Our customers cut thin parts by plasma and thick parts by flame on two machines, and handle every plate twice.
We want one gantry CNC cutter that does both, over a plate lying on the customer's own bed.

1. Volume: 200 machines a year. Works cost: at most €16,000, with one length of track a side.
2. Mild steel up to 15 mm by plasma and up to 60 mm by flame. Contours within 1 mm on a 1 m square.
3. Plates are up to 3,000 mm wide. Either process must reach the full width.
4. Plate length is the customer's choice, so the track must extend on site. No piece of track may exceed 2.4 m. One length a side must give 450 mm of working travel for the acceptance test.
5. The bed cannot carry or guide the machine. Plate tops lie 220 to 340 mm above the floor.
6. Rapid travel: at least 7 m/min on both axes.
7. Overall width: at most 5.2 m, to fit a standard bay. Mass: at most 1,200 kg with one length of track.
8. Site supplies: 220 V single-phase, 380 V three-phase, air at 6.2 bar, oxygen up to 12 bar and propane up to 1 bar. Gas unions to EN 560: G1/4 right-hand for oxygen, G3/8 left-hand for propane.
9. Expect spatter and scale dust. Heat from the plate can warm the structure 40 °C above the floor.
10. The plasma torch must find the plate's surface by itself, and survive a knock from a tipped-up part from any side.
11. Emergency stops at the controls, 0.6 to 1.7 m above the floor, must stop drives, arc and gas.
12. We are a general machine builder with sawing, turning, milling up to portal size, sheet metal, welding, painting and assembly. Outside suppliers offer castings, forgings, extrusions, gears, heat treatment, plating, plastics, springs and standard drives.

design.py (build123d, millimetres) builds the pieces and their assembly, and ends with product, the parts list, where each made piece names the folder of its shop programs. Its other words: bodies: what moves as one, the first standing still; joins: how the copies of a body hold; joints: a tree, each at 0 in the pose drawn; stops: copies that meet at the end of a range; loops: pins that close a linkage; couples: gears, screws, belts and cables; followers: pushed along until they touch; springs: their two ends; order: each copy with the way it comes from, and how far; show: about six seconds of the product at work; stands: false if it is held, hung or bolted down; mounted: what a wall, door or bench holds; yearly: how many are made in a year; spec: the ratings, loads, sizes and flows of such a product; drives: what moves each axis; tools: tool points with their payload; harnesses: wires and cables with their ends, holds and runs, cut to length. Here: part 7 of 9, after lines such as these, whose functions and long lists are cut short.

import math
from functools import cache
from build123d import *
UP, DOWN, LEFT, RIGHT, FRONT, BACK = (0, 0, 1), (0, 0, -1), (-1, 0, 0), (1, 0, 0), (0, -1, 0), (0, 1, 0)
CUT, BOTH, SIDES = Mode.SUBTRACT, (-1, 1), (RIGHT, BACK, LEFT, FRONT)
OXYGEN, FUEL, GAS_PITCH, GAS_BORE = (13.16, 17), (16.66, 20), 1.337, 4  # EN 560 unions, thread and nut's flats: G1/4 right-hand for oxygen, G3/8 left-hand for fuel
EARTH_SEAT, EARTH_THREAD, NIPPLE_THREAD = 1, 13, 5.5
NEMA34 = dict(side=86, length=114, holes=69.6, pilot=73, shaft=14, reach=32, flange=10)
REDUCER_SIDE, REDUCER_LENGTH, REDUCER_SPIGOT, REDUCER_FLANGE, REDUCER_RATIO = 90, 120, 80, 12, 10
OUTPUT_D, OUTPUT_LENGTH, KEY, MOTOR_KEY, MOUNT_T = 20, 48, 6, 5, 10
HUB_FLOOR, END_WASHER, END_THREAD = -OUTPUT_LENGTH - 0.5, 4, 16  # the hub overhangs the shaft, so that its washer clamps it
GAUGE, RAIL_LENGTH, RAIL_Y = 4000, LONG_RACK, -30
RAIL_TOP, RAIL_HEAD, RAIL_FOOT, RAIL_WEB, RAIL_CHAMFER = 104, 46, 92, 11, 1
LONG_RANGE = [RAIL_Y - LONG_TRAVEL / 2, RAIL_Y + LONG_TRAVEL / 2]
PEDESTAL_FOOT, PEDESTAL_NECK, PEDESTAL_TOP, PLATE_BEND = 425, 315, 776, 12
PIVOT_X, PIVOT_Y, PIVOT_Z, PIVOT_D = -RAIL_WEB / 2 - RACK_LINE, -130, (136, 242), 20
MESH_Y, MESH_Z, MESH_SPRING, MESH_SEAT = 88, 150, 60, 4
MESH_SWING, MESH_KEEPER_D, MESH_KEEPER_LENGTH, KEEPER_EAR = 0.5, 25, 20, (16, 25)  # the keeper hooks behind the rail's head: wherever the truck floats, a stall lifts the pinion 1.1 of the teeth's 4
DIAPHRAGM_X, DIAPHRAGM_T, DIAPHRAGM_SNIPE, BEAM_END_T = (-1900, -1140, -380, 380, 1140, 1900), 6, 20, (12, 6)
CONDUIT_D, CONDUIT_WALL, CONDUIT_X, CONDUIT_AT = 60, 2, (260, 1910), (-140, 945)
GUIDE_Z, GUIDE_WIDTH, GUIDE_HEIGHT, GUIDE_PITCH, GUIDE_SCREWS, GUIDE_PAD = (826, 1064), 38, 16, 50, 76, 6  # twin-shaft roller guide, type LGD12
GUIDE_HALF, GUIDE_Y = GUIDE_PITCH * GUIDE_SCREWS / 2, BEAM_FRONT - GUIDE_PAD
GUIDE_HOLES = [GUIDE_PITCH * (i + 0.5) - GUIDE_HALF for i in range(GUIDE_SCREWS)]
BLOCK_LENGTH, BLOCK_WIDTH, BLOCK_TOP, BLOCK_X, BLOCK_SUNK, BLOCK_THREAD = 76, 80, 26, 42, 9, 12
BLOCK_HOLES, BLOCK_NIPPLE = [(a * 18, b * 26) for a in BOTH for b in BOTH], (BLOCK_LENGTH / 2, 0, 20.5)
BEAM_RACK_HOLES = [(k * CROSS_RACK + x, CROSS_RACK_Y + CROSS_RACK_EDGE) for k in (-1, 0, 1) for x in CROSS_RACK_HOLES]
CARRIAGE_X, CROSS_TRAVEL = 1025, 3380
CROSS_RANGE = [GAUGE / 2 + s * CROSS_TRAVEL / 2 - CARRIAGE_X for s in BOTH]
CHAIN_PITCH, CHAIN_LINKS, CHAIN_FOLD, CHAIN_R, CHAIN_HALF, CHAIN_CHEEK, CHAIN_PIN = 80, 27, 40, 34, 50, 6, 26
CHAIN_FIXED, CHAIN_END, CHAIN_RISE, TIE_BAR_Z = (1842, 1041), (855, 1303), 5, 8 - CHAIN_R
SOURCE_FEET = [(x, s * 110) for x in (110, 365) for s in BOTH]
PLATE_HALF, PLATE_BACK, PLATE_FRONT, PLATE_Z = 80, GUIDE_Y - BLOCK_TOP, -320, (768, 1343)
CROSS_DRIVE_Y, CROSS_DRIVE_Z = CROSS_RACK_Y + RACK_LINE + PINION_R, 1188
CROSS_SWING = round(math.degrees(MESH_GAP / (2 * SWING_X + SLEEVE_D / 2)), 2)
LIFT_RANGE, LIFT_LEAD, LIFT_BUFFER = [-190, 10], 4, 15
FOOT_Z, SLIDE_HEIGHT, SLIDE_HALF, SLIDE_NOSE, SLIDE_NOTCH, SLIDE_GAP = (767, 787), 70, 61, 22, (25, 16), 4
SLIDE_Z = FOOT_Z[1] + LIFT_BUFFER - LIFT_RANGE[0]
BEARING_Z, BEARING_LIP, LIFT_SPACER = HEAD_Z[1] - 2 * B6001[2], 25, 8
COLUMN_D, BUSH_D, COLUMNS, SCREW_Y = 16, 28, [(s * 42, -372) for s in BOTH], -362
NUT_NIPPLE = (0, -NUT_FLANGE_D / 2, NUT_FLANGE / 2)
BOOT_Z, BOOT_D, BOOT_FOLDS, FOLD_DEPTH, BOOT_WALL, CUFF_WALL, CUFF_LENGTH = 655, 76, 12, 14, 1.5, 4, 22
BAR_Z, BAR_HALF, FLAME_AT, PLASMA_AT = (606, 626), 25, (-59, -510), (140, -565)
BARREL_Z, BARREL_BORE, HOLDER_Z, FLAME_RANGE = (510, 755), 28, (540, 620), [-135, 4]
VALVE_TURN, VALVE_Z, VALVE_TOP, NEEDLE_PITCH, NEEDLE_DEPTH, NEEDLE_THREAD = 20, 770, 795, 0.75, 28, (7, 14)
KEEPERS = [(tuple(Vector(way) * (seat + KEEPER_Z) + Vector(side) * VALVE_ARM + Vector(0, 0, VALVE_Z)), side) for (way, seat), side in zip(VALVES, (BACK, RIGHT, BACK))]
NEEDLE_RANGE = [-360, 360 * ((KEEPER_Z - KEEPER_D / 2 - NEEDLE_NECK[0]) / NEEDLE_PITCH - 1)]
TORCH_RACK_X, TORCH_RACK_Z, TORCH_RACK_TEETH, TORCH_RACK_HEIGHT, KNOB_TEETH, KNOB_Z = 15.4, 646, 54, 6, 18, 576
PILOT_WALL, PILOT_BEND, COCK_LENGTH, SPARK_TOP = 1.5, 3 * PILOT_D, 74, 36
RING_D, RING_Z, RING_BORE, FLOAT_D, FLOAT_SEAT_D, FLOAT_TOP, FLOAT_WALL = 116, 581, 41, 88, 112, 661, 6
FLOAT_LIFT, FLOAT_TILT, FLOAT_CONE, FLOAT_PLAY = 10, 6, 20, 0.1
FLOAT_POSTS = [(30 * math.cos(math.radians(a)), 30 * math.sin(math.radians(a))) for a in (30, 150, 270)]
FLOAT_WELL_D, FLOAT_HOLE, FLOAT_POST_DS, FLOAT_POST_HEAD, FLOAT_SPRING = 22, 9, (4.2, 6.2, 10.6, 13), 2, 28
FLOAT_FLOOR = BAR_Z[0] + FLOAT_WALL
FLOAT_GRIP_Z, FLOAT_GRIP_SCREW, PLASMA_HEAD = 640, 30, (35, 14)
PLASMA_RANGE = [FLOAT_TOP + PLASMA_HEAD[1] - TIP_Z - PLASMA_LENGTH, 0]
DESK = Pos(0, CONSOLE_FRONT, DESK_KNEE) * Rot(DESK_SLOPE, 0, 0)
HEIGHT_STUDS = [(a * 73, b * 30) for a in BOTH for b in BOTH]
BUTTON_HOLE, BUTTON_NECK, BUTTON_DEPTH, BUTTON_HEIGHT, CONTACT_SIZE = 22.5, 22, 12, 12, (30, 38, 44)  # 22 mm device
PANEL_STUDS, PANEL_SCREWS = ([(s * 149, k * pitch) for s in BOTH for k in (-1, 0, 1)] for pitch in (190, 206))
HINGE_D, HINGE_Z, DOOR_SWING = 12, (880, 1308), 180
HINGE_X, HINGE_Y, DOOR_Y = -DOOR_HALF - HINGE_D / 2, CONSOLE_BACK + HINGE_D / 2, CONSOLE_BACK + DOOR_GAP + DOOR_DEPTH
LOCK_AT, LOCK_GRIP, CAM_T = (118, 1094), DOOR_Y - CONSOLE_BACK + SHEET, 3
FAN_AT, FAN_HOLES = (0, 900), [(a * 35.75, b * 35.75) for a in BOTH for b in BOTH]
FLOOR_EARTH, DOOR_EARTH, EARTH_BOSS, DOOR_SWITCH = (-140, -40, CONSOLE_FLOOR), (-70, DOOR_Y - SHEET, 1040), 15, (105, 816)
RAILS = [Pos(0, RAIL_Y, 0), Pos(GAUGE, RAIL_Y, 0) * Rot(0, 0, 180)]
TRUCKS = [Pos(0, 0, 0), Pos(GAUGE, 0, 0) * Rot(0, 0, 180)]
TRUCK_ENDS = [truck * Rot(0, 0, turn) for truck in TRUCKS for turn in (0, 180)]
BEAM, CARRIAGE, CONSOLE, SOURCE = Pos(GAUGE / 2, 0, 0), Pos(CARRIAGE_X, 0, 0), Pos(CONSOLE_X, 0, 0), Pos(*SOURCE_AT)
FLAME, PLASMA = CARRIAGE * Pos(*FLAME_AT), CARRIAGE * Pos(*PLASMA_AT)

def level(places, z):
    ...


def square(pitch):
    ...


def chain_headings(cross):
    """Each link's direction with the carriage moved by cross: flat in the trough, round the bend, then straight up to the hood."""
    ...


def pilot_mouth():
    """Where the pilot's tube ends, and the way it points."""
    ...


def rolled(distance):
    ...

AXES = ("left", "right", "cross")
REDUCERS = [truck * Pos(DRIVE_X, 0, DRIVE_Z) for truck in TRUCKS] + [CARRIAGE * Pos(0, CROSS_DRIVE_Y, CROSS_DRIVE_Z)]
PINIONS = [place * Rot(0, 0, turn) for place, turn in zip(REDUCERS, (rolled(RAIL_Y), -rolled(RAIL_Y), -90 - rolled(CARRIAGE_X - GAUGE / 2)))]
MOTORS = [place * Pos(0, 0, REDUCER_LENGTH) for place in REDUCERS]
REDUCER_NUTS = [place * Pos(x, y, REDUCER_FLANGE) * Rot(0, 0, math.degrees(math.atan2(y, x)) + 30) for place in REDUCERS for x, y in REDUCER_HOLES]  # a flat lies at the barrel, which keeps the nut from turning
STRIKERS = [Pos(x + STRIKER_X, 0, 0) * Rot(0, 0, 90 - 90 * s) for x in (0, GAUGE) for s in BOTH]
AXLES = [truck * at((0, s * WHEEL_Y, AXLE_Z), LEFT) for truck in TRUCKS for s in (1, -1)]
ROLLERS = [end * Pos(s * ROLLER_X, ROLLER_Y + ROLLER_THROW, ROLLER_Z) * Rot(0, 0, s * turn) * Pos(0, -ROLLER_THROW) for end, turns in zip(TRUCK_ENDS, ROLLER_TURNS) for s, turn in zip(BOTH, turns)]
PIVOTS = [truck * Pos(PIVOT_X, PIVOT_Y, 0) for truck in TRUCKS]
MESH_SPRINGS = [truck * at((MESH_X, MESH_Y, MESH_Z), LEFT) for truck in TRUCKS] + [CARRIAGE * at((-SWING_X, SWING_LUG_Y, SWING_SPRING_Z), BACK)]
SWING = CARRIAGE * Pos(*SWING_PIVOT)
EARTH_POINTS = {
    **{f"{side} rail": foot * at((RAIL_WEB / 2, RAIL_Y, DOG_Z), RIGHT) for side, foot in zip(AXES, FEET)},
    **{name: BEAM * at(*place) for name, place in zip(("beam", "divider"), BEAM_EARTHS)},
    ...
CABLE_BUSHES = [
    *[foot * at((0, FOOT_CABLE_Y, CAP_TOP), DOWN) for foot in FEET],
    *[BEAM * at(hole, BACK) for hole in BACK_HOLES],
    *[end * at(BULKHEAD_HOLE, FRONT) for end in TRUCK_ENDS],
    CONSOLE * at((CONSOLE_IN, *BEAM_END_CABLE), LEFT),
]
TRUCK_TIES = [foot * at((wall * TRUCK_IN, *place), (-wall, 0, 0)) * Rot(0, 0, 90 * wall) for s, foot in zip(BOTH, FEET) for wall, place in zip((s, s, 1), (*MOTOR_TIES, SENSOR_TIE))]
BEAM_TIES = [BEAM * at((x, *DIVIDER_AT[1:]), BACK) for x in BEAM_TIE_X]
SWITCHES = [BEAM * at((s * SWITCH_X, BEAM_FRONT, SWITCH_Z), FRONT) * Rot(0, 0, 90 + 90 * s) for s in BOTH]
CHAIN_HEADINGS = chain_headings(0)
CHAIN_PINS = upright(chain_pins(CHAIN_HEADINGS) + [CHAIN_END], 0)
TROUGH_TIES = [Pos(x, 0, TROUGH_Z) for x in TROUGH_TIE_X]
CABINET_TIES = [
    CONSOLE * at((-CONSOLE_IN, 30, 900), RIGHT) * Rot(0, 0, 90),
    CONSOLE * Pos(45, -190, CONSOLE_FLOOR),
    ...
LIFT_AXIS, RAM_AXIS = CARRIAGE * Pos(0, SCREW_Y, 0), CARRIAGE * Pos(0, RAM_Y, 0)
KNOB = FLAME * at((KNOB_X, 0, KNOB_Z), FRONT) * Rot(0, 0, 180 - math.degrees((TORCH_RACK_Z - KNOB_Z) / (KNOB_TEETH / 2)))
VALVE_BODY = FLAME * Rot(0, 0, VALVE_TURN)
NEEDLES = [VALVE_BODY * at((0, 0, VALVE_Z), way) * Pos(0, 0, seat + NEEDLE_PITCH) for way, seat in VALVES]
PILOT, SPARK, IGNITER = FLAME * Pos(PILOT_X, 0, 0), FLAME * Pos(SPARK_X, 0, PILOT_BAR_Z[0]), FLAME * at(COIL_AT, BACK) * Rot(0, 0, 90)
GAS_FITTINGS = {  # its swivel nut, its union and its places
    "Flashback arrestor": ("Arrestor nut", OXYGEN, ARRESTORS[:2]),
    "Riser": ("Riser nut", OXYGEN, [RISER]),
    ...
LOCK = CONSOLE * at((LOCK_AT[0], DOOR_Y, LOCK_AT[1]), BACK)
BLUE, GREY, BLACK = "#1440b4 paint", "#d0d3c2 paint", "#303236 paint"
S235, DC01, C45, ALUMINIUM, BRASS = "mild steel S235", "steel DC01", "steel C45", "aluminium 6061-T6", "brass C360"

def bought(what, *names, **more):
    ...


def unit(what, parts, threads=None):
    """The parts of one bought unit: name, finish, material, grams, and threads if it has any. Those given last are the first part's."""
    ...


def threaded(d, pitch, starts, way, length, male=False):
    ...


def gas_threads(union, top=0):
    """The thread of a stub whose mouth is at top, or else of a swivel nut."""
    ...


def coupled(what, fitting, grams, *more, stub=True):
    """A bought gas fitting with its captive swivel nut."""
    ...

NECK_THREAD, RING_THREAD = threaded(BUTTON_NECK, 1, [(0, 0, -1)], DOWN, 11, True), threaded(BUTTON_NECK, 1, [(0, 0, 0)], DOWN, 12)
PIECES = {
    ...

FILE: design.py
    **unit("planetary reducer 90, ratio 10, NEMA 34 input", [("Reducer case", "aluminium", ALUMINIUM, 2500), ("Reducer input", "steel", C45, 300), ("Reducer output", "steel", C45, 600, threaded(6, 1, [(0, 0, -OUTPUT_LENGTH)], UP, END_THREAD))], threads=threaded(5, 0.8, level(square(NEMA34["holes"]), REDUCER_LENGTH), DOWN, 14)),
    **unit("stepper motor NEMA 34, 8.5 Nm, 6 A", [("Travel motor case", BLACK, S235, 3500), ("Travel motor end bell", "aluminium", ALUMINIUM, 200), ("Travel motor shaft", "steel", C45, 110)]),
    **unit("stepper motor NEMA 23, 1.9 Nm, 4.2 A", [("Lift motor case", BLACK, S235, 1075), ("Lift motor shaft", "steel", C45, 25)]),
    **unit("lead screw Tr16x4 with flanged bronze nut, end machined", [("Lead screw", "steel", C45, 360), ("Lead nut", "bronze", "phosphor bronze", 170, threaded(6, 1, [NUT_NIPPLE], BACK, NIPPLE_THREAD + 2))], threads=threaded(12, 1, [(0, 0, 36)], DOWN, 13, True)),
    **unit("linear guide LGD12, twin-shaft rail 38 x 16 x 3800 with four-roller blocks", [("Guide block", "aluminium", "bearing steel 100Cr6", 400), ("Guide rail", "aluminium", "bearing steel 100Cr6", 9800)], threads=threaded(6, 1, level(BLOCK_HOLES, BLOCK_TOP), DOWN, BLOCK_THREAD) + threaded(6, 1, [BLOCK_NIPPLE], LEFT, NIPPLE_THREAD + 2)),
    **unit("limit switch with roller lever, 250 V 5 A", [("Limit switch", "#3c5c9c paint", "zinc", 110), ("Limit lever", "chrome", S235, 35), ("Limit gland", "black plastic", "PA6", 5)]),
    **unit("cable chain 45 x 75, pitch 80, radius 105", [("Chain link", "#2a2a2e plastic", "PA6-GF30", 140), ("Chain pin", "#e6df74 plastic", "acetal (POM)", 6), ("Chain last link", "#2a2a2e plastic", "PA6-GF30", 120), ("Chain anchor", "#2a2a2e plastic", "PA6-GF30", 150), ("Chain end", "#2a2a2e plastic", "PA6-GF30", 160)]),
    **unit("air plasma source 380 V 9500 W, 63 A, with filter regulator", [("Source case", "#3f5896 paint", DC01, 32000), ("Source bezel", "#77777f plastic", "ABS V0", 1200), ("Source grille", "#34323c plastic", "ABS V0", 80), ("Source panel", "#b9b9c6 plastic", "ABS V0", 120), ("Source knob", "black plastic", "ABS", 15), ("Source display", "#3a3440 plastic", "PC", 10), ("Source rocker", "black plastic", "ABS", 10), ("Air regulator", BLACK, DC01, 700)], threads=threaded(8, 1.25, level(SOURCE_FEET, 0), UP, 16)),
    **unit("plasma machine torch 80 A, barrel 32, air cooled", [("Plasma torch body", "black plastic", "phenolic laminate", 650), ("Plasma electrode", "copper", "copper", 10), ("Plasma nozzle", "copper", "copper", 35), ("Plasma shield", "#dedbc8 plastic", "steatite", 30)]),
    **unit("two-piece propane cutting tip PNM 1/16, three-cone seat", [("Cutting tip", "copper", "copper", 38), ("Tip core", "brass", BRASS, 38)]),
    **coupled("oxygen solenoid valve, normally shut, 24 V 5 W, 16 bar", "Solenoid valve", 110, ("Solenoid coil", "black plastic", "PA6-GF30", 80)),
    **coupled("fuel gas solenoid valve, normally shut, 24 V 5 W", "Fuel solenoid valve", 115, ("Fuel solenoid coil", "black plastic", "PA6-GF30", 80)),
    **coupled("oxygen flashback arrestor with check valve", "Flashback arrestor", 100),
    **coupled("fuel gas flashback arrestor with check valve", "Fuel flashback arrestor", 105),
    **coupled("extension 60 long", "Riser", 65),
    **coupled("tee with a tail for hose 4 x 9", "Fuel tee", 95),
    **coupled("tail and ferrule for hose 6.3 x 12", "Hose tail", 25, stub=False),
    **coupled("tail and ferrule for hose 6.3 x 12", "Fuel hose tail", 30, stub=False),
    **coupled("tail and ferrule for hose 4 x 9", "Pilot hose tail", 25, stub=False),
    **unit("gas ball valve G3/8 left-hand with 12 mm compression end", [("Pilot cock", "brass", BRASS, 130), ("Pilot cock handle", "#d8552e plastic", "PA6", 6)], threads=gas_threads(FUEL, COCK_LENGTH)),
    **bought("ceramic spark electrode 10 x 76 with its lead, 2 mm wire bent to suit", "Spark electrode", material="steatite", finish="white plastic", grams=15),
    **bought("gas igniter 24 V 5 W, potted", "Ignition coil", material="PBT-GF30 V0", finish="black plastic", grams=90),
    **unit("weld-on lift-off hinge 12 x 80", [("Hinge pin", GREY, S235, 38), ("Hinge socket", GREY, S235, 24)]),
    **unit("quarter-turn lock 22 for a double-bit key", [("Lock body", "chrome", "zinc", 40), ("Lock spindle", "chrome", "zinc", 12, threaded(5, 0.8, [(0, 0, -LOCK_GRIP - 2.8)], UP, 11))], threads=NECK_THREAD),
    **bought("panel nut M22x1", "Lock nut", material="zinc", finish="zinc steel", threads=threaded(BUTTON_NECK, 1, [(0, 0, 0)], UP, 4)),
    **bought("cam for a quarter-turn lock, 34 long", "Lock cam", material=S235, finish="zinc steel"),
    **bought("self-adhesive foam seal 10 x 6.4", "Door gasket", material="foam", finish="black rubber"),
    **bought("self-adhesive dust filter mat 80 x 296 x 6", "Louvre mat", material="foam", finish="white plastic"),
    **bought("tapped weld stud M6, 13 x 15", "Earth boss", material=S235, finish="copper", threads=threaded(6, 1, [(0, 0, EARTH_BOSS)], DOWN, EARTH_THREAD)),
    **bought("plunger door switch 12 mm, two contacts, 24 V 3 A", "Door switch", material="PA6 V0", finish="black plastic", grams=20, threads=threaded(12, 0.75, [(0, 0, 0)], UP, 7, True)),
    **bought("fan 80 x 25, 24 V 2 W", "Fan", material="PBT-GF30 V0", finish="black plastic", grams=80, threads=threaded(4, 0.7, level(FAN_HOLES, 0), UP, 25)),
    **unit("dust filter 80 x 80, guard with mat", [("Fan guard", "black plastic", "ABS V0", 15), ("Fan mat", "white plastic", "foam", 1)]),
    **bought("main switch, 2 poles, 250 V 20 A", "Isolator", material="PA6 V0", finish="black plastic", grams=100, threads=RING_THREAD),
    **bought("padlockable rotary handle 22 mm", "Isolator handle", material="PA6 V0", finish="red plastic", grams=30, threads=NECK_THREAD),
    **bought("self-adhesive sign 70 x 40, pointing to the plasma source's own switch", "Isolator sign", material="ABS", finish="yellow plastic"),
    **unit("enclosed main switch, 3 poles and earth, 400 V 25 A, padlockable", [("Source switch", "grey plastic", "PA6 V0", 600), ("Source switch handle", "red plastic", "PA6 V0", 40)]),
    **bought("contact block with ring nut, two contacts, 24 V 3 A", "Contact block", material="PA6 V0", finish="black plastic", grams=35, threads=RING_THREAD),
    **unit("selector switch 22 mm, 24 V 3 A", [("Selector body", "chrome", "zinc", 60), ("Selector knob", "black plastic", "ABS", 5)], threads=NECK_THREAD),
    **unit("emergency stop button 22 mm, 24 V 3 A", [("Stop button body", "chrome", "zinc", 70), ("Stop button head", "#e0402c plastic", "ABS", 12)], threads=NECK_THREAD),
    **bought("toggle switch 12 mm, double-pole changeover, 250 V 6 A", "Toggle switch", material=BRASS, finish="chrome", grams=25, threads=threaded(12, 0.75, [(0, 0, 0)], UP, 10, True)),
    **bought("panel nut M12x0.75", "Toggle nut", "Door switch nut", material=BRASS, finish="chrome", threads=threaded(12, 0.75, [(0, 0, 0)], UP, 2.5)),
    **unit("arc voltage torch height controller 24 V 5 W", [("Height controller", "#bdbdb2 plastic", "ABS V0", 450), ("Height display", "#7a3434 plastic", "PC", 5)], threads=threaded(3, 0.5, level(HEIGHT_STUDS, 0), DOWN, 8, True)),
    **unit("CNC cutting controller, 10.4 inch screen, USB, 24 V 30 W", [("Controller", "#404344 paint", DC01, 4300), ("Controller keys", "#a4a9a8 plastic", "ABS", 120), ("Controller screen", "#4b595d plastic", "PC", 450), ("Controller stop collar", "#e2c832 plastic", "ABS", 5), ("Controller stop head", "#e0402c plastic", "ABS", 12), ("Controller start button", "#3aa88a plastic", "ABS", 3), ("Controller red button", "#d04a38 plastic", "ABS", 3), ("Controller socket", "chrome", BRASS, 2)], threads=threaded(4, 0.7, level(PANEL_STUDS, 0), DOWN, 10, True)),
    **bought("stepper driver 60 V AC, 7.2 A", "Travel driver", material=ALUMINIUM, finish=BLACK, grams=600),
    **bought("stepper driver 24 V, 4.2 A", "Lift driver", material=ALUMINIUM, finish=BLACK, grams=280),
    **bought("arc voltage divider 100:1, 0 to 660 V, isolated", "Voltage divider", material=DC01, finish=BLACK, grams=800),
    **bought("DIN rail 35 x 7.5 x 256", "DIN rail", material=DC01, finish="zinc steel"),
    **bought("circuit breaker D10, 2 poles, 230 V", "Breaker", material="PA6 V0", finish="white plastic", grams=220),
    **bought("contactor 12 A, three poles and a mirror contact, coil 24 V 4 W with suppressor", "Contactor", material="PA6 V0", finish="grey plastic", grams=350),
    **bought("safety relay 24 V 2 W, two channels, monitored reset, two redundant contacts 6 A", "Safety relay", material="PA6 V0", finish="yellow plastic", grams=190),
    **unit("DIN rail power supply 230 V to 24 V 150 W", [("Control supply", "aluminium", ALUMINIUM, 570), ("Supply terminals", "green plastic", "PA6 V0", 15)]),
    **bought("fuse terminals, 3 ways bridged below, with fuses 5x20 T6.3 A", "Fuse block", material="PA6 V0", finish="black plastic", grams=55),
    **bought("fuse terminals, 2 ways bridged below, with fuses 5x20 T4 A and T2 A", "Control fuses", material="PA6 V0", finish="black plastic", grams=37),
    **bought("terminal blocks 2.5 mm2, 9 ways", "Terminal strip", material="PA6 V0", finish="grey plastic", grams=85),
    **bought("snap-on end clamp for DIN rail 35", "End clamp", material="PA6 V0", finish="grey plastic"),
    **bought("snap-on cover 25 x 250 for a wiring duct", "Duct cover", material="PVC", finish="grey plastic"),
    **bought("slotted wiring duct 25 x 50 x 250", "Duct", material="PVC", finish="grey plastic"),
    **bought("earth bar, 10 ways", "Earth bar", material=BRASS, finish="brass"),
    **unit("mains filter 250 V 10 A", [("Mains filter", "zinc steel", DC01, 170), ("Filter terminals", "black plastic", "PA6 V0", 10)]),
    **bought("toroidal transformer 220 V to 60 V, 800 VA, with thermal fuse", "Transformer", material="copper", finish="black plastic", grams=5600),
}


# ---------------------------------------------------------------- order of assembly

# The brass that carries oxygen is degreased first.
# Screws and nuts of the pinions, reducers, pivots, mesh keepers, axles, rollers, end stops and lifter, and the needles' keepers, take thread locker


def some(name, *numbers):
    return [f"{name}-{n}" for n in numbers]


def batch(name, count, k=0):
    """The k-th set of count copies."""
    return some(name, *range(k * count + 1, (k + 1) * count + 1))


def each(k, *names):
    return [f"{name}-{k + 1}" for name in names]


def first(*names):
    return each(0, *names)


def put(copies, way=None, travel=40, **more):
    return {"put": [copies] if isinstance(copies, str) else copies, **({"from": list(way), "travel": travel} if way else {}), **more}


def group(name, steps, way, travel):
    return [{"group": name, "steps": steps}, put("@" + name, way, travel)]


def spot(frame, point=(0, 0, 0)):
    return [round(v, 3) for v in (frame * Pos(*point)).position]


def toward(frame, way=UP):
    return [round(v, 5) for v in (frame * Pos(*way)).position - frame.position]


def members(steps):
    return [name for step in steps for name in (members(step["steps"]) if "group" in step else step["put"]) if name[0] != "@"]


def earth_copy(part, point):
    return f"Earth {part}-{list(EARTH_POINTS).index(point) + 1}"


def earth_steps(*points):
    return [put(earth_copy(part, point), toward(EARTH_POINTS[point]), 15) for point in points for part in ("washer", "bolt")]


def gas_steps(*fittings):
    """Each fitting is set in its cone and held while its nut is run down; a solenoid valve brings its coil."""
    steps = []
    for copy in fittings:
        name, number = copy.split("-")
        nut, _, frames = GAS_FITTINGS[name]
        coil = [copy.replace("valve", "coil")] if "valve" in copy else []
        steps.append(put([copy, f"{nut}-{number}", *coil], toward(frames[int(number) - 1]), 10))
    return steps


def reducer_steps(k):
    """The nuts are laid in the flange's corners before the reducer is let down onto its seat."""
    nuts = [put(nut, toward(place * Rot(0, 0, -30), RIGHT)) for nut, place in zip(batch("Reducer nut", 4, k), REDUCER_NUTS[4 * k :])]
    return [*group(f"reducer {k + 1}", [put(each(k, "Reducer case", "Reducer input", "Reducer output")), *nuts], UP, 220), put(batch("Reducer screw", 4, k), DOWN, 90)]


def drive_steps(k, pinion):
    return [
        put(each(k, "Travel motor case", "Travel motor end bell", "Travel motor shaft"), UP, 80),
        put(batch("Travel motor screw", 4, k), UP, 130),
        put(pinion, DOWN, 60),
        put(each(k, "Pinion set screw"), toward(PINIONS[k], LEFT), 15),
        put(each(k, "Pinion washer"), DOWN),
        put(each(k, "Pinion screw"), DOWN, 50),
    ]


def bracket_steps(k):
    truck = TRUCKS[k]
    return [
        put(each(k, "Drive base")),
        put(each(k, "Drive cheek"), UP),
        put(each(k, "Spring cheek"), toward(truck, RIGHT)),
        put(each(k, "Pivot block"), toward(truck, FRONT)),
        *[put(bush, way) for bush, way in zip(batch("Pivot bush", 2, k), (DOWN, UP))],
        put(each(k, "Grease nipple"), toward(truck, LEFT)),
        *earth_steps(f"{AXES[k]} drive"),
        *reducer_steps(k),
        *drive_steps(k, each(k, "Long pinion")),
        put(each(k, "Mesh keeper"), DOWN),  # it is set off the rail with a feeler once the truck stands on the track
        put(each(k, "Keeper bolt"), DOWN),
    ]


def wheel_steps(n):
    out, inward = toward(AXLES[n]), toward(AXLES[n], DOWN)
    bearings = [each(2 * n + j, "Wheel bearing inner ring", "Wheel bearing outer ring") for j in (0, 1)]
    wheel = [put(each(n, "Wheel")), put(bearings[0], out), put(each(n, "Bearing spacer"), inward, 60), put(bearings[1], inward)]
    through_end = [[0, 0, 60], [260 * v for v in toward(TRUCK_ENDS[n], BACK)]]
    return [
        {"group": f"wheel {n + 1}", "steps": wheel},
        put(f"@wheel {n + 1}", path=through_end),
        *[put(spacer, path=[[0, 0, 120], [-40 * v for v in side], through_end[1]]) for spacer, side in zip(batch("Axle spacer", 2, n), (out, inward))],
        put(each(n, "Axle flange"), out),
        put(each(n, "Axle"), out, 220),
        put(each(n, "Axle cap"), inward),
        put(each(n, "Axle screw"), inward),
    ]


def roller_steps(n):
    return [put(each(n, *parts), DOWN, 70) for parts in (["Roller eccentric"], ["Side roller inner ring", "Side roller outer ring"], ["Roller washer"], ["Roller bolt"])]


def truck_steps(k):
    out, ends = toward(TRUCKS[k], LEFT), (2 * k, 2 * k + 1)
    return [
        put(each(k, "Truck inner side")),
        put(batch("Truck bulkhead", 2, k), out),
        put(batch("Truck floor", 2, k), out, 200),
        put(batch("Truck deck", 2, k), out, 200),
        put(batch("Truck end frame", 2, k), out, 200),
        put(batch("Pivot lug", 2, k) + each(k, "Spring post"), out, 200),
        put(each(k, "Truck outer side"), out),
        put(each(k, "Truck cap"), UP),
        *[put(each(n + 4, "Cable bush"), toward(TRUCK_ENDS[n], FRONT)) for n in ends],
        *[put(each(n, "Truck tie mount"), path=[[20 * v for v in toward(TRUCK_TIES[n])], [0, 0, -PEDESTAL_TOP]]) for n in range(3 * k, 3 * k + 3)],
        *earth_steps(f"{AXES[k]} truck"),
        put(batch("Long limit sensor", 2, k), DOWN),
        put(batch("Long limit nut", 2, k), DOWN, 80),
        *[step for n in ends for step in wheel_steps(n)],
        *[step for n in range(4 * k, 4 * k + 4) for step in roller_steps(n)],
        put(batch("Rail scraper", 2, k), DOWN),
        put(batch("Scraper screw", 4, k), DOWN),
        put(batch("Striker", 2, k), DOWN, 100),
        *[put(batch(f"Striker {part}", 2, n), toward(STRIKERS[n], FRONT)) for n in ends for part in ("washer", "bolt")],
        *group(f"drive {k + 1}", bracket_steps(k), out, 150),
        put(each(k, "Pivot pin"), UP, 150),
        put(each(k, "Pivot circlip"), DOWN, 15),
        put(batch("Pivot set screw", 2, k), out),
        put(each(k, "Mesh spring"), out, 120),
        put(each(k, "Spring guide"), out, 120),
        put(each(k, "Mesh lock nut"), DOWN, 80),
        put(each(k, "Mesh bolt"), out, 150),
        *[put(copies, toward(TRUCK_ENDS[n], BACK)) for n in ends for copies in (each(n, "End cover"), batch("End cover screw", 4, n))],
    ]


def conduit_steps(k):
    return group(f"conduit {k + 1}", [put(each(k, "Beam conduit")), *[put(rib, RIGHT, CONDUIT_X[1]) for rib in batch("Beam rib", 3, k)]], BACK, 200)


def pipe_steps(k):
    outlet, inlet = each(k, "Pipe outlet", "Pipe inlet") if k < 2 else first("Fuel outlet", "Fuel inlet")
    return group(f"gas pipe {k + 1}", [put(each(k, "Gas pipe")), put(outlet, LEFT), put(inlet, RIGHT)], UP, 40)


TRACK_STEPS = [
    put(batch("Rail", 2)),
    *[put(each(k, "Long rack"), toward(RAILS[k], LEFT), 60) for k in (0, 1)],
    *[put(batch("Long rack screw", 8, k), toward(RAILS[k], RIGHT), 70) for k in (0, 1)],
    put(batch("Stop dog", 4), RIGHT, 60),
    put(batch("Dog screw", 8), LEFT, 60),
    put(some("Track buffer", 1, 3), BACK),
    put(some("Track buffer", 2, 4), FRONT),
    *earth_steps("left rail", "right rail"),
]
BEAM_WELD_STEPS = [
    put("Beam channel-1"),
    put(batch("Lifting boss", 2), BACK, 200),
    *conduit_steps(0),
    *conduit_steps(1),
    put("Beam back-1", BACK),
    put("Beam left end-1", LEFT),
    put("Beam right end-1", RIGHT),
    put(batch("Beam foot", 2), DOWN),
    put(batch("Foot gusset", 4) + batch("Trough arm", 6) + batch("Shelf arm", 2), BACK, 400),
    put("Shelf-1", UP, 60),
    put(batch("Guide pad", 2), FRONT),
    put("Rack pad-1", UP),
]
COVERED_SCREWS = [screw for screw, x in zip(batch("Guide screw", 2 * GUIDE_SCREWS), 2 * GUIDE_HOLES) if abs(x + GAUGE / 2 - CARRIAGE_X) < PLATE_HALF + 5]
BEAM_FITTING_STEPS = [
    put(batch("Foot washer", 12), UP, 320),
    put(batch("Foot bolt", 12), UP, 340),
    put(batch("Foot dowel", 4), UP, 340),
    *[put(each(k, "Guide rail") + batch("Guide block", 4)[k::2], FRONT) for k in (0, 1)],
    put([screw for screw in batch("Guide screw", 2 * GUIDE_SCREWS) if screw not in COVERED_SCREWS], FRONT),
    put(COVERED_SCREWS, FRONT, aside={runner: [300, 0, 0] for runner in batch("Guide block", 4)}),
    *[put(rack, UP) for rack in batch("Cross rack", 3)],
    put(batch("Cross rack screw", len(BEAM_RACK_HOLES)), UP),
    put(batch("Stop block", 2), UP),
    put(batch("Stop block screw", 4), UP),
    put("Beam buffer-1", RIGHT),
    put("Beam buffer-2", LEFT),
    *[put(trough, UP, 120) for trough in batch("Trough", 2)],
    put(batch("Trough screw", 12) + batch("Trough tie mount", len(TROUGH_TIES)), UP, 60),
    put(batch("Pipe saddle", 2), UP),
    *[step for k in range(3) for step in pipe_steps(k)],
    put(batch("Pipe cap", 2), UP),
    put(batch("Pipe screw", 4), UP, 70),
    *gas_steps(*some("Hose tail", 3, 4), "Fuel hose tail-2"),
    put(batch("Grommet", 2), FRONT),
    put(["Voltage divider-1"] + batch("Beam tie mount", len(BEAM_TIES)), BACK),
    put(batch("Divider screw", 4), BACK, 70),
    *earth_steps("divider"),
]
HOOD_STEPS = [
    put("Hood-1"),
    put(batch("Hood nut", 2), RIGHT, 20),
    put(batch("Saddle nut", 6), DOWN, 20),
    put("Hood back-1", BACK, 160),
    put(batch("Hose saddle", 3), UP),
    put(batch("Saddle screw", 6), UP),
    put("Tie mount-1", RIGHT),
]
SWING_STEPS = [
    put("Swing plate-1"),
    put(first("Swing lug", "Swing block"), UP),
    *[put(bush, way) for bush, way in zip(batch("Swing bush", 2), (DOWN, UP))],
    *reducer_steps(2),
    *drive_steps(2, "Cross pinion-1"),
]
CROSS_DRIVE_STEPS = [
    put("Motor mount-1"),
    put("Stop finger-1", DOWN),
    put(batch("Finger screw", 2), UP),
    *group("swing plate", SWING_STEPS, UP, 170),
    put("Swing pin-1", UP, 130),
    put("Swing stay-1", UP, 180),
    put(batch("Stay screw", 4), UP, 180),
    put("Swing set screw-1", BACK),
    put("Cross spring-1", BACK, 120),
    put("Spring guide-3", BACK, 120),
    *[put(nut, LEFT) for nut in ["Mesh lock nut-3"] + batch("Mesh stop nut", 2)],  # the stop nuts are jammed where the pinion just meets the rack's lowest place
    put("Mesh bolt-3", BACK, 180),
    put("Carriage plate-1", FRONT),
    put(batch("Mount screw", 4), FRONT),
    put("Grease cup-1", LEFT),
    put("Grease pipe-1", path=[[0, 10, 0], [-80, 0, 0]]),
]

CARRIAGE_STEPS = [
    *[put(batch("Block nipple", 2, k), way) for k, way in enumerate((LEFT, RIGHT))],
    *group("cross drive", CROSS_DRIVE_STEPS, UP, 400),
    put(batch("Block screw", 16), FRONT),
    *earth_steps("carriage"),
    *group("hood", HOOD_STEPS, UP, 260),
    put(batch("Hood screw", 2), LEFT),
    put(batch("Hood screw", 2, 1), RIGHT),
]
LIFT_BEARINGS = [each(k, "Lift bearing inner ring", "Lift bearing outer ring") for k in (0, 1)]
SLIDE_STEPS = [
    put("Lift slide-1"),
    *group("ram", [put("Ram-1"), *[put(batch("Ram dowel", 2, k), way) for k, way in enumerate((DOWN, UP))]], DOWN, 80),
    put(batch("Ram screw", 2), UP),
    put(batch("Ball bush", 2), DOWN, 80),
    *group("lead screw", [put(first("Lead screw", "Lead nut")), put("Grease extension-1", FRONT), put("Grease nipple-3", FRONT)], UP, 260),
    put(batch("Lead nut screw", 4), UP, 30),
    put(batch("Lift column", 2), UP, 320),
    put(batch("Lift buffer", 2), DOWN, 50),
    put(batch("Lift buffer", 2, 1), UP, 50),
    *group("lifter head", [put("Lifter head-1"), *[put(bearing, UP) for bearing in LIFT_BEARINGS], put("Bearing cap-1", UP), put(batch("Bearing cap screw", 4), UP)], UP, 80),
    put("Lift spacer-1", UP, 50),
    put("Lift lock nut-1", UP, 50),
    put("Coupling-1", UP),
    *group("lifter foot", [put("Lifter foot-1"), put("Ram bush-1", UP)], DOWN, 40),
    put(batch("Column set screw", 2), LEFT),
    put(batch("Column set screw", 2, 1), RIGHT),
]
LIFTER_STEPS = [
    put("Lifter back-1"),
    put(batch("Lift sensor", 2) + batch("Lifter tie mount", 2), FRONT),
    put(batch("Lift sensor screw", 4), FRONT),
    *group("slide", SLIDE_STEPS, FRONT, 40),
    put("Lift motor seat-1", UP, 130),
    put(batch("Lifter plate screw", 6), BACK),
    put(first("Lift motor case", "Lift motor shaft"), UP, 140),
    put(batch("Lift motor screw", 4), UP, 130),
    put(batch("Coupling set screw", 2), FRONT, 100),
    *group("bellows", [put("Ram bellows-1"), put("Bellows top clip-1", UP, 20)], DOWN, 160),
    put("Bellows clip-1", DOWN, 50),
    put("Ram collar-1", DOWN, 50),
    put("Collar set screw-1", FRONT),
]
LIFTER_FITTING_STEPS = [
    put(batch("Lifter screw", 4), FRONT, 32),
    *group("lifter lid", [put("Lifter lid-1"), put(batch("Gland", 2), UP), put(batch("Gland nut", 2), DOWN)], UP, 80),
    put(batch("Lid screw", 2), UP, 80),
]
LIFTER_COVER_STEPS = [put("Lifter cover-1", FRONT, 150), put("Grease port plug-1", FRONT), put(batch("Lifter cover screw", 3), LEFT), put(batch("Lifter cover screw", 3, 1), RIGHT)]
FLAME_TORCH_STEPS = [
    put("Torch head-1"),
    put(batch("Gas tube", 3), UP),
    put("Torch barrel-1", UP, 280),
    put("Valve body-1", UP),
    put("Torch rack-1", RIGHT),
    put(batch("Oxygen stub", 2) + first("Fuel stub"), UP),
    *[step for k, needle in enumerate(NEEDLES) for step in group(f"needle {k + 1}", [put(each(k, "Valve needle")), put(each(k, "Needle O-ring"), toward(needle, DOWN), 25)], toward(needle), 40)],
    *[put(each(k, "Needle keeper screw"), toward(VALVE_BODY, side), 20) for k, (_, side) in enumerate(KEEPERS)],
    *gas_steps("Flashback arrestor-2", "Riser-1", "Solenoid valve-2", "Hose tail-2"),
    *gas_steps(*first("Flashback arrestor", "Solenoid valve", "Hose tail", "Fuel flashback arrestor", "Fuel solenoid valve", "Fuel tee", "Fuel hose tail")),
]
PILOT_STEPS = [
    put("Pilot tube-1"),
    put("Pilot burner-1", pilot_mouth()[1], 20),
    put("Pilot mixer-1", UP),
    {"group": "pilot bar", "steps": [put("Pilot bar-1"), put("Spark electrode-1", DOWN, 50), put("Pilot set screw-2", FRONT), *earth_steps("pilot")]},
    put("@pilot bar", UP, 170, turn={"at": spot(PILOT), "axis": list(UP), "angle": 30}),
    put("Pilot set screw-3", FRONT),
    put(first("Pilot cock", "Pilot cock handle"), UP),
    *gas_steps("Fuel solenoid valve-2", "Fuel flashback arrestor-2", "Pilot hose tail-1"),
    *[put(copies, BACK) for copies in ("Igniter stand-1", batch("Stand screw", 2), "Ignition coil-1", batch("Coil screw", 2))],
]
PLASMA_TORCH = first("Plasma torch body", "Plasma electrode", "Plasma nozzle", "Plasma shield")
PLASMA_HOLDER_STEPS = [
    put("Plasma arm-1"),
    put("Float sensor-1", DOWN),
    put("Sensor lock nut-1", DOWN),
    put("Float seat-1", UP),
    put(batch("Float seat screw", 3), UP),
    put("Float sleeve-1", UP),
    put(batch("Float spring", 3), UP, 60),
    put(batch("Float post", 3), UP, 60),
    put(batch("Float post screw", 3), UP, 70),
    put(PLASMA_TORCH, UP, 260),
    put("Plasma lock screw-1", BACK),
]
FLAME_STEPS = [
    *group("flame torch", FLAME_TORCH_STEPS, UP, 200),
    *group("pilot", PILOT_STEPS, DOWN, 100),
    put("Pilot set screw-1", LEFT),
    put(first("Cutting tip", "Tip core"), DOWN, 80),
    put("Tip nut-1", DOWN, 60),
]
KNOB_STEPS = [
    put("Torch pinion-1", FRONT, 70),
    *[put(part, FRONT) for part in first("Friction washer", "Torch knob")],
    put("Knob set screw-1", toward(KNOB, RIGHT), 20),
    *[put(part, BACK, 20) for part in first("Spindle washer", "Disc spring", "Spindle lock nut")],
]
TORCH_STEPS = [
    put("Torch bar-1", DOWN),
    put(batch("Torch bar screw", 2), DOWN),
    *group("flame holder", [put("Flame holder-1"), *FLAME_STEPS, *KNOB_STEPS, put("Torch lock screw-1", BACK)], DOWN, 20),
    *group("plasma holder", PLASMA_HOLDER_STEPS, FRONT, 80),
    put(batch("Holder screw", 4), UP),
]
CHAIN_HEAD = first("Chain last link", "Chain end") + batch("Chain pin", 2 * len(CHAIN_PINS))[-4:]
LINK_STEPS = [
    put("Chain anchor-1"),
    *[put(link, toward(Rot(0, -heading, 0), RIGHT), CHAIN_PITCH) for link, heading in zip(batch("Chain link", CHAIN_LINKS) + CHAIN_HEAD[:2], CHAIN_HEADINGS + [CHAIN_RISE, 0])],
    *[put(batch("Chain pin", 2 * len(CHAIN_PINS))[k::2], way, 20) for k, way in enumerate((FRONT, BACK))],
]
CHAIN_STEPS = [
    {"group": "chain", "steps": LINK_STEPS},
    put("@chain", path=[[0, 0, 50], [0, 130, 0]]),
    put(batch("Chain screw", 2), UP, 100),
    put(batch("Chain nut", 2), DOWN, 20),
    put(batch("Chain end screw", 2), path=[[-15, 0, 0], [0, 0, 80]]),
]
SOURCE_PARTS = first("Source case", "Source bezel", "Source panel", "Source knob", "Source display", "Source rocker", "Air regulator") + batch("Source grille", 2)
CONTROLLER_PARTS = first("Controller", "Controller keys", "Controller screen", "Controller stop collar", "Controller stop head", "Controller start button") + batch("Controller red button", 2) + batch("Controller socket", 2)
DIN_UNITS = first("Breaker", "Contactor", "Safety relay", "Control supply", "Fuse block", "Terminal strip", "Control fuses") + batch("End clamp", 2)
CABINET_STEPS = [
    put("Console floor-1"),
    put("Earth boss-3", UP),
    put("Console shell-1", FRONT),
    put(batch("Desk nut", 2), toward(DESK, DOWN), 8),
    put("Console left side-1", LEFT),
    put(batch("Bearer", 2), RIGHT, 350),
    put("Console back-1", BACK),
    put("Console right side-1", RIGHT),
    put(batch("Door sill", 2), BACK),
    put(batch("Door jamb", 2) + batch("Hinge pin", 2), BACK),
]
BACKPLATE_STEPS = [
    put("Backplate-1"),
    put(batch("Standoff", 6), FRONT),
    put(batch("Travel driver", 3) + batch("Duct", 2) + first("Lift driver", "DIN rail", "Earth bar", "Relay board", "Panel tie mount") + batch("Screen saddle", 2), BACK),
    put(batch("Panel screw", 14) + batch("Screen saddle screw", 2) + batch("Earth bar screw", 2) + batch("Board screw", 6), BACK, 120),
    *[put([device] + batch("Supply terminals", 2 * (device == "Control supply-1")), BACK) for device in DIN_UNITS],
]
DESK_STEPS = [
    put("Desk plate-1"),
    put("Earth boss-2", toward(DESK, DOWN)),
    *earth_steps("desk"),
    *[put(parts, toward(DESK), 60) for parts in (first("Selector body", "Selector knob"), first("Stop button body", "Stop button head"), first("Height controller", "Height display"))],
    put(batch("Contact block", 2) + batch("Toggle switch", 4) + batch("Height controller nut", 4), toward(DESK, DOWN), 60),
    put(batch("Toggle nut", 4), toward(DESK)),
]
DOOR_STEPS = [
    put("Door-1"),
    put(batch("Hinge socket", 2), LEFT),
    put("Earth boss-1", FRONT),
    *earth_steps("door"),
    put(first("Lock body", "Lock spindle"), BACK),
    *[put(part, FRONT) for part in first("Lock nut", "Lock cam", "Lock screw", "Door gasket", "Fan") + ["Cabinet tie mount-4"]],
    put(first("Fan guard", "Fan mat"), BACK),
    put(batch("Fan screw", 4), BACK),
]
THROUGH_DOOR = [0, 350, 0]
CONSOLE_STEPS = [
    *group("console arm", [put("Arm plate-1"), put("Console arm-1", LEFT), put("Arm back-1", BACK), put("Arm end-1", LEFT)], LEFT, 40),
    put(batch("Arm washer", 4), LEFT),
    put(batch("Arm bolt", 4), LEFT),
    *group("cabinet", CABINET_STEPS, LEFT, 360),
    put(batch("Console floor screw", 4), UP, 20),
    put(batch("Console floor nut", 4), DOWN, 20),
    *[put(batch(part, 4), path=[[-60, 0, 0], [0, 0, 40], THROUGH_DOOR]) for part in ("Console washer", "Console side bolt")],
    put("Cable bush-9", LEFT),
    *earth_steps("beam", "floor"),
    put("Door switch-1", path=[[0, -20, 0], [0, 0, 60], THROUGH_DOOR]),
    put("Door switch nut-1", BACK),
    put("Louvre mat-1", path=[[40, 0, 0], THROUGH_DOOR]),
    put("Cabinet tie mount-1", RIGHT, 20),
    put(some("Cabinet tie mount", 2, 3, 9), path=[[0, 0, 150], THROUGH_DOOR]),
    put(some("Cabinet tie mount", 5, 6, 7, 8), path=[[-60, 0, 0], THROUGH_DOOR]),
    put(CONTROLLER_PARTS, FRONT, 70),
    *[put(batch("Controller nut", 3, k), path=[[0, 65, 0], [-40 * s, 0, -30], THROUGH_DOOR]) for k, s in enumerate(BOTH)],
    *group("backplate", BACKPLATE_STEPS, BACK, 240),
    put(batch("Backplate screw", 4), BACK),
    put("Isolator handle-1", RIGHT),
    put("Isolator sign-1", RIGHT),
    put("Isolator-1", path=[[-60, 0, 0], THROUGH_DOOR]),
    put(first("Mains filter", "Filter terminals"), path=[[60, 0, 0], THROUGH_DOOR]),
    put(batch("Filter washer", 2), LEFT),
    put(batch("Filter screw", 2), LEFT),
    put(batch("Filter nut", 2), RIGHT),
    put("Gland-3", DOWN),
    put("Gland nut-3", path=[[0, 0, 100], [-40, 0, 0], THROUGH_DOOR]),
    put("Transformer-1", path=[[0, 0, 40], THROUGH_DOOR]),
    put("Transformer screw-1", DOWN, 70),
    *[put(part, UP) for part in first("Transformer washer", "Transformer nut")],
    put(batch("Duct cover", 2), BACK, 10),
    *group("desk", DESK_STEPS, toward(DESK), 14),
    put(batch("Desk screw", 2), toward(DESK), 10),
    {"group": "door", "steps": DOOR_STEPS},
    put("@door", turn={"at": spot(CONSOLE, (HINGE_X, HINGE_Y, 0)), "axis": list(UP), "angle": 90}, path=[[0, 0, 22], THROUGH_DOOR]),
]
GANTRY_STEPS = [
    *group("left truck", truck_steps(0), UP, 150),
    *group("right truck", truck_steps(1), UP, 150),
    *group("beam", BEAM_WELD_STEPS + [put(batch("Cable bush", 2), DOWN), put(batch("Cable bush", 2, 1), BACK, 25)], UP, 50),
    *BEAM_FITTING_STEPS,
    *CARRIAGE_STEPS,
    *group("lifter", LIFTER_STEPS, FRONT, 40),
    *LIFTER_FITTING_STEPS,
    *CHAIN_STEPS,
    put(SOURCE_PARTS, UP),
    put(batch("Source washer", 4), DOWN),
    put(batch("Source bolt", 4), DOWN),

    *CONSOLE_STEPS,
    *[put(each(k, "Limit switch", "Limit lever", "Limit gland"), FRONT) for k in (0, 1)],
    put(batch("Limit switch screw", 4), FRONT),
    *LIFTER_COVER_STEPS,
    *TORCH_STEPS,
    put(batch("Hand hole cover", 3), BACK, 20),
    put(batch("Hand hole screw", 12), BACK, 20),
    put(first("Source switch", "Source switch handle"), RIGHT),  # it stands behind the right hand hole, so it follows the cover
    put(batch("Source switch screw", 4), RIGHT, 150),
]

# ---------------------------------------------------------------- bodies, joins, joints

PINION_COPIES = batch("Long pinion", 2) + first("Cross pinion")
LIFT_PARTS = first("Lift slide", "Lead nut", "Ram", "Bellows clip", "Ram collar", "Collar set screw", "Grease extension") + ["Grease nipple-3"] + batch("Ram dowel", 4) + batch("Ball bush", 2) + batch("Lead nut screw", 4) + batch("Ram screw", 2)
NESTED_BODIES = {
    **{f"{axis} rotor": each(k, "Travel motor shaft", "Reducer input") for k, axis in enumerate(AXES)},
    **{f"{axis} pinion": [PINION_COPIES[k], *each(k, "Reducer output", "Pinion set screw", "Pinion washer", "Pinion screw")] for k, axis in enumerate(AXES)},
    **{f"{axis} drive": members(bracket_steps(k)) for k, axis in enumerate(AXES[:2])},
    "cross drive": members(SWING_STEPS),
    **{f"wheel {n + 1}": each(n, "Wheel") + batch("Wheel bearing outer ring", 2, n) for n in range(4)},
    **{f"side roller {n + 1}": each(n, "Side roller outer ring") for n in range(8)},
    **{f"{axis} limit lever": each(k, "Limit lever") for k, axis in enumerate(AXES[:2])},
    **{f"link {n + 1}": each(n, "Chain link") + batch("Chain pin", 2, n) for n in range(CHAIN_LINKS)},
    **{f"needle {k + 1}": each(k, "Valve needle", "Needle O-ring") for k in range(3)},
    "lift rotor": first("Lead screw", "Lift spacer", "Lift lock nut", "Coupling", "Lift motor shaft") + batch("Lift bearing inner ring", 2) + batch("Coupling set screw", 2),
    "flame torch": members(FLAME_STEPS),
    "torch knob": members(KNOB_STEPS),
    "plasma torch": PLASMA_TORCH,
    "float": first("Float sleeve", "Plasma lock screw"),
    "lift": LIFT_PARTS + members(TORCH_STEPS),
    "carriage": members(CARRIAGE_STEPS + LIFTER_STEPS + LIFTER_FITTING_STEPS + LIFTER_COVER_STEPS) + batch("Guide block", 4) + CHAIN_HEAD + batch("Chain end screw", 2),
    "lock": first("Lock spindle", "Lock cam", "Lock screw"),
    "door": members(DOOR_STEPS),
    "gantry": members(GANTRY_STEPS),
}


def bodies():
    """Each copy belongs to the first of the nested bodies that names it."""
    owner = {name: body for body, names in reversed(NESTED_BODIES.items()) for name in names}
    return {"track": members(TRACK_STEPS), **{body: [name for name in names if owner[name] == body] for body, names in reversed(NESTED_BODIES.items())}}


def joined(how, copies, *others):
    return [[copy, other, how] for copy in copies for other in others]


def truck_joins(k):
    sides, plates = each(k, "Truck inner side", "Truck outer side"), [name for kind in ("deck", "floor", "end frame", "bulkhead") for name in batch(f"Truck {kind}", 2, k)]
    return [
        *joined("weld", plates + each(k, "Truck cap"), *sides),  # MIG fillets
        *joined("weld", batch("Pivot lug", 2, k), f"Truck bulkhead-{2 * k + 2}"),
        *joined("weld", each(k, "Spring post"), sides[0]),
        *joined("weld", each(k, "Drive base", "Spring cheek", "Pivot block"), f"Drive cheek-{k + 1}"),
        [*each(k, "Spring cheek", "Drive base"), "weld"],
        *joined("press", batch("Pivot bush", 2, k), f"Pivot block-{k + 1}"),
        [*each(k, "Pivot circlip", "Pivot pin"), "snap"],
        *[[mount, sides[side], "glue"] for mount, side in zip(batch("Truck tie mount", 3, k), (1, 1, k))],
    ]


JOINS = [
    *truck_joins(0),
    *truck_joins(1),
    *[join for n in range(4) for join in joined("press", batch("Wheel bearing outer ring", 2, n), f"Wheel-{n + 1}")],
    *joined("weld", batch("Beam rib", len(DIAPHRAGM_X)) + batch("Beam foot", 2) + batch("Guide pad", 2) + batch("Lifting boss", 2) + first("Beam back", "Beam left end", "Beam right end", "Rack pad"), "Beam channel-1"),  # MIG, stitched
    *joined("weld", batch("Foot gusset", 4) + batch("Trough arm", 6) + batch("Shelf arm", 2), "Beam back-1"),
    *[join for k in (0, 1) for join in joined("weld", batch("Foot gusset", 2, k), f"Beam foot-{k + 1}")],
    *[join for k in (0, 1) for join in joined("weld", batch("Beam rib", 3, k), f"Beam conduit-{k + 1}")],
    *joined("weld", batch("Shelf arm", 2), "Shelf-1"),
    *[join for k in (0, 1) for join in joined("press", batch("Foot dowel", 2, k), f"Truck cap-{k + 1}")],
    *[[bush, wall, "press"] for bush, wall in zip(batch("Cable bush", len(CABLE_BUSHES)), batch("Beam foot", 2) + first("Beam back", "Beam back") + batch("Truck bulkhead", 4) + first("Beam left end"))],
    *joined("press", batch("Grommet", 2), "Beam channel-1"),
    *joined("glue", batch("Beam tie mount", len(BEAM_TIES)), "Beam back-1"),
    *[join for k in range(3) for join in joined("braze", members(pipe_steps(k))[1:], f"Gas pipe-{k + 1}")],  # silver filler, in a furnace under gas
    *joined("glue", batch("Trough tie mount", len(TROUGH_TIES)), "Trough-2"),
    ["Hood back-1", "Hood-1", "weld"],
    *joined("weld", first("Swing lug", "Swing block"), "Swing plate-1"),
    *joined("press", batch("Swing bush", 2), "Swing block-1"),
    ["Swing bush-1", "Swing plate-1", "press"],
    ["Grease pipe-1", "Carriage plate-1", "glue"],  # retaining compound
    *joined("press", batch("Hood nut", 2) + batch("Saddle nut", 6), "Hood-1"),
    ["Tie mount-1", "Hood-1", "glue"],
    *joined("glue", batch("Lifter tie mount", 2), "Lifter back-1"),
    *joined("glue", batch("Ball bush", 2), "Lift slide-1"),  # retaining compound
    *[[f"Lift buffer-{n + 1}", f"Lift column-{n % 2 + 1}", "press"] for n in range(4)],
    ["Ram bush-1", "Lifter foot-1", "press"],
    *joined("press", batch("Ram dowel", 4), "Ram-1"),
    ["Grease port plug-1", "Lifter cover-1", "press"],
    *joined("braze", batch("Gas tube", 3) + ["Torch barrel-1"], "Torch head-1", "Valve body-1"),
    ["Torch rack-1", "Torch barrel-1", "braze"],
    *joined("braze", batch("Oxygen stub", 2) + first("Fuel stub"), "Valve body-1"),
    *joined("braze", first("Pilot burner", "Pilot mixer"), "Pilot tube-1"),
    ["Pilot cock-1", "Pilot mixer-1", "crimp"],  # an olive under a compression nut
    ["Pilot cock handle-1", "Pilot cock-1", "press"],
    *joined("weld", first("Arm plate", "Arm end"), "Console arm-1", "Arm back-1"),
    ["Arm back-1", "Console arm-1", "weld"],
    *joined("weld", first("Console shell", "Console floor", "Console back") + batch("Bearer", 2), "Console left side-1", "Console right side-1"),  # TIG
    *joined("weld", batch("Hinge pin", 2) + batch("Door jamb", 2) + batch("Door sill", 2), "Console back-1"),
    *joined("weld", batch("Hinge socket", 2), "Door-1"),
    ["Door gasket-1", "Door-1", "glue"],
    *[[boss, sheet, "weld"] for boss, sheet in zip(batch("Earth boss", 3), first("Door", "Desk plate", "Console floor"))],
    ["Louvre mat-1", "Console left side-1", "glue"],
    ["Isolator sign-1", "Console right side-1", "glue"],
    ["Panel tie mount-1", "Backplate-1", "glue"],
    *[[mount, wall, "glue"] for mount, wall in zip(batch("Cabinet tie mount", len(CABINET_TIES)), first("Console left side", "Console floor", "Console floor", "Door", *4 * ["Console right side"], "Console floor"))],
    *joined("press", batch("Desk nut", 2), "Console shell-1"),
    *joined("press", batch("Standoff", 6), "Backplate-1"),
    *joined("snap", DIN_UNITS, "DIN rail-1"),
    *joined("press", batch("Supply terminals", 2), "Control supply-1"),  # the terminal blocks plug in
    *[[*each(k, "Duct cover", "Duct"), "snap"] for k in (0, 1)],
]


def joint(name, kind, on, moves, frame, way=UP, span=None, **more):
    return {"name": name, "type": kind, "on": on, "moves": moves, "at": spot(frame), "axis": toward(frame, way), **({"range": span} if span else {}), **more}


def chain_folds(cross):
    headings = [180] + chain_headings(cross)
    return [a - b for a, b in zip(headings, headings[1:])]


CHAIN_FOLDS = chain_folds(0)
JOINTS = [
    joint("long travel", "slide", "track", "gantry", Pos(0, 0, RAIL_TOP), BACK, LONG_RANGE, lifts_off=True),
    joint("cross travel", "slide", "gantry", "carriage", CARRIAGE * Pos(0, GUIDE_Y, GUIDE_Z[1]), RIGHT, CROSS_RANGE),
    joint("lift", "slide", "carriage", "lift", CARRIAGE * Pos(*COLUMNS[0], SLIDE_Z), UP, LIFT_RANGE),
    joint("lift rotor", "hinge", "carriage", "lift rotor", LIFT_AXIS * Pos(0, 0, BEARING_Z)),
    *[joint(f"{axis} mesh", "hinge", "gantry", f"{axis} drive", pivot * Pos(0, 0, PIVOT_Z[0]), UP, [0, MESH_SWING]) for axis, pivot in zip(AXES, PIVOTS)],
    joint("cross mesh", "hinge", "carriage", "cross drive", SWING * Pos(0, 0, CROSS_DRIVE_Z), DOWN, [0, CROSS_SWING]),
    *[joint(f"{axis} {part}", "hinge", f"{axis} drive", f"{axis} {part}", frames[k]) for k, axis in enumerate(AXES) for part, frames in (("pinion", REDUCERS), ("rotor", MOTORS))],
    *[joint(f"wheel {n + 1}", "hinge", "gantry", f"wheel {n + 1}", Pos(axle.position), LEFT) for n, axle in enumerate(AXLES)],
    *[joint(f"side roller {n + 1}", "hinge", "gantry", f"side roller {n + 1}", roller) for n, roller in enumerate(ROLLERS)],
    *[joint(f"{axis} limit", "hinge", "gantry", f"{axis} limit lever", switch, way, [0, 70]) for axis, switch, way in zip(AXES, SWITCHES, (UP, DOWN))],
    joint("flame height", "slide", "lift", "flame torch", FLAME * Pos(0, 0, KNOB_Z), UP, FLAME_RANGE, holds_by=["Torch lock screw-1", "Torch barrel-1"]),
    joint("torch knob", "hinge", "lift", "torch knob", KNOB, holds_by=["Friction washer-1", "Flame holder-1"]),
    *[joint(f"needle {k + 1}", "screw", "flame torch", f"needle {k + 1}", needle, UP, NEEDLE_RANGE, pitch=NEEDLE_PITCH) for k, needle in enumerate(NEEDLES)],
    joint("torch float", "turn-slide", "lift", "float", PLASMA * Pos(FLOAT_D / 2, 0, BAR_Z[0]), UP, {"slide": [0, FLOAT_LIFT], "turn": [0, FLOAT_TILT]}, about=list(BACK)),  # it tips over any point of its rim, of which this is one
    joint("plasma height", "slide", "float", "plasma torch", PLASMA * Pos(0, 0, FLOAT_GRIP_Z), UP, PLASMA_RANGE, comes_out=True, holds_by=["Plasma lock screw-1", "Plasma torch body-1"]),
    joint("door", "hinge", "gantry", "door", CONSOLE * Pos(HINGE_X, HINGE_Y, HINGE_Z[0]), UP, [0, DOOR_SWING], lifts_off=True, holds_by="hand"),
    joint("lock", "hinge", "door", "lock", LOCK, UP, [-90, 0], holds_by=["Lock body-1", "Lock spindle-1"]),
    *[joint(f"chain {n + 1}", "hinge", f"link {n}" if n else "gantry", f"link {n + 1}", Pos(*CHAIN_PINS[n]), BACK, [round(-fold, 4), round(CHAIN_FOLD - fold, 4)], limp=True) for n, fold in enumerate(CHAIN_FOLDS)],
]
COUPLES = [
    {"follows": "left pinion", "drive": "long travel", "ratio": rolled(-1), "between": ["Long pinion-1", "Long rack-1"]},
    {"follows": "right pinion", "drive": "long travel", "ratio": rolled(1), "between": ["Long pinion-2", "Long rack-2"]},
    {"follows": "cross pinion", "drive": "cross travel", "ratio": rolled(-1), "between": ["Cross pinion-1", "Cross rack-1"]},  # it runs on over all three lengths
    *[{"follows": f"{axis} rotor", "drive": f"{axis} pinion", "ratio": REDUCER_RATIO, "between": each(k, "Reducer input", "Reducer output"), "unit": True} for k, axis in enumerate(AXES)],
    {"follows": "lift rotor", "drive": "lift", "ratio": -360 / LIFT_LEAD, "between": ["Lead screw-1", "Lead nut-1"], "unit": True},
    {"follows": "torch knob", "drive": "flame height", "ratio": -math.degrees(2 / KNOB_TEETH), "between": ["Torch pinion-1", "Torch rack-1"]},
    *[{"follows": f"wheel {n + 1}", "drive": "long travel", "between": [f"Wheel-{n + 1}", f"Rail-{n // 2 + 1}"], "friction": True} for n in range(4)],
]
STOPS = [
    *[{"joint": "long travel", "at": end, "between": each(k, "Striker", "Track buffer")} for k, end in enumerate(LONG_RANGE)],
    *[{"joint": "cross travel", "at": end, "between": ["Stop finger-1", f"Beam buffer-{k + 1}"]} for k, end in enumerate(CROSS_RANGE)],
    *[{"joint": "lift", "at": end, "between": ["Ball bush-1", f"Lift buffer-{2 * k + 1}"]} for k, end in enumerate(LIFT_RANGE)],
    *[{"joint": "flame height", "at": end, "between": [part, "Flame holder-1"]} for end, part in zip(FLAME_RANGE, first("Valve body", "Pilot bar"))],
    *[{"joint": "torch float.slide", "at": end, "between": ["Float sleeve-1", part]} for end, part in zip((0, FLOAT_LIFT), first("Plasma arm", "Float post"))],
    {"joint": "plasma height", "at": PLASMA_RANGE[0], "between": ["Plasma torch body-1", "Float sleeve-1"]},
    *[{"joint": f"{axis} mesh", "at": MESH_SWING, "between": each(k, "Mesh keeper", "Rail")} for k, axis in enumerate(AXES[:2])],
    *[{"joint": "cross mesh", "at": end, "between": ["Swing lug-1", part]} for end, part in ((0, "Mesh stop nut-1"), (CROSS_SWING, "Spring guide-3"))],
    *[{"joint": f"needle {k + 1}", "at": end, "between": [f"Valve needle-{k + 1}", part]} for k in range(3) for end, part in zip(NEEDLE_RANGE, ("Valve body-1", f"Needle keeper screw-{k + 1}"))],
]
SPRINGS = [
    *[{"copy": copy, "from": [on, spot(frame, (0, 0, MESH_SPRING))], "to": [f"{axis} drive", spot(frame)]} for copy, on, axis, frame in zip(batch("Mesh spring", 2) + first("Cross spring"), ("gantry", "gantry", "carriage"), AXES, MESH_SPRINGS)],
    *[{"copy": f"Float spring-{k + 1}", "from": ["lift", spot(PLASMA, (*post, FLOAT_FLOOR + FLOAT_SPRING))], "to": ["float", spot(PLASMA, (*post, FLOAT_FLOOR))]} for k, post in enumerate(FLOAT_POSTS)],
    {"copy": "Ram bellows-1", "from": ["carriage", spot(RAM_AXIS, (0, 0, FOOT_Z[0]))], "to": ["lift", spot(RAM_AXIS, (0, 0, BOOT_Z))]},  # a cover that only stretches with the ram
]
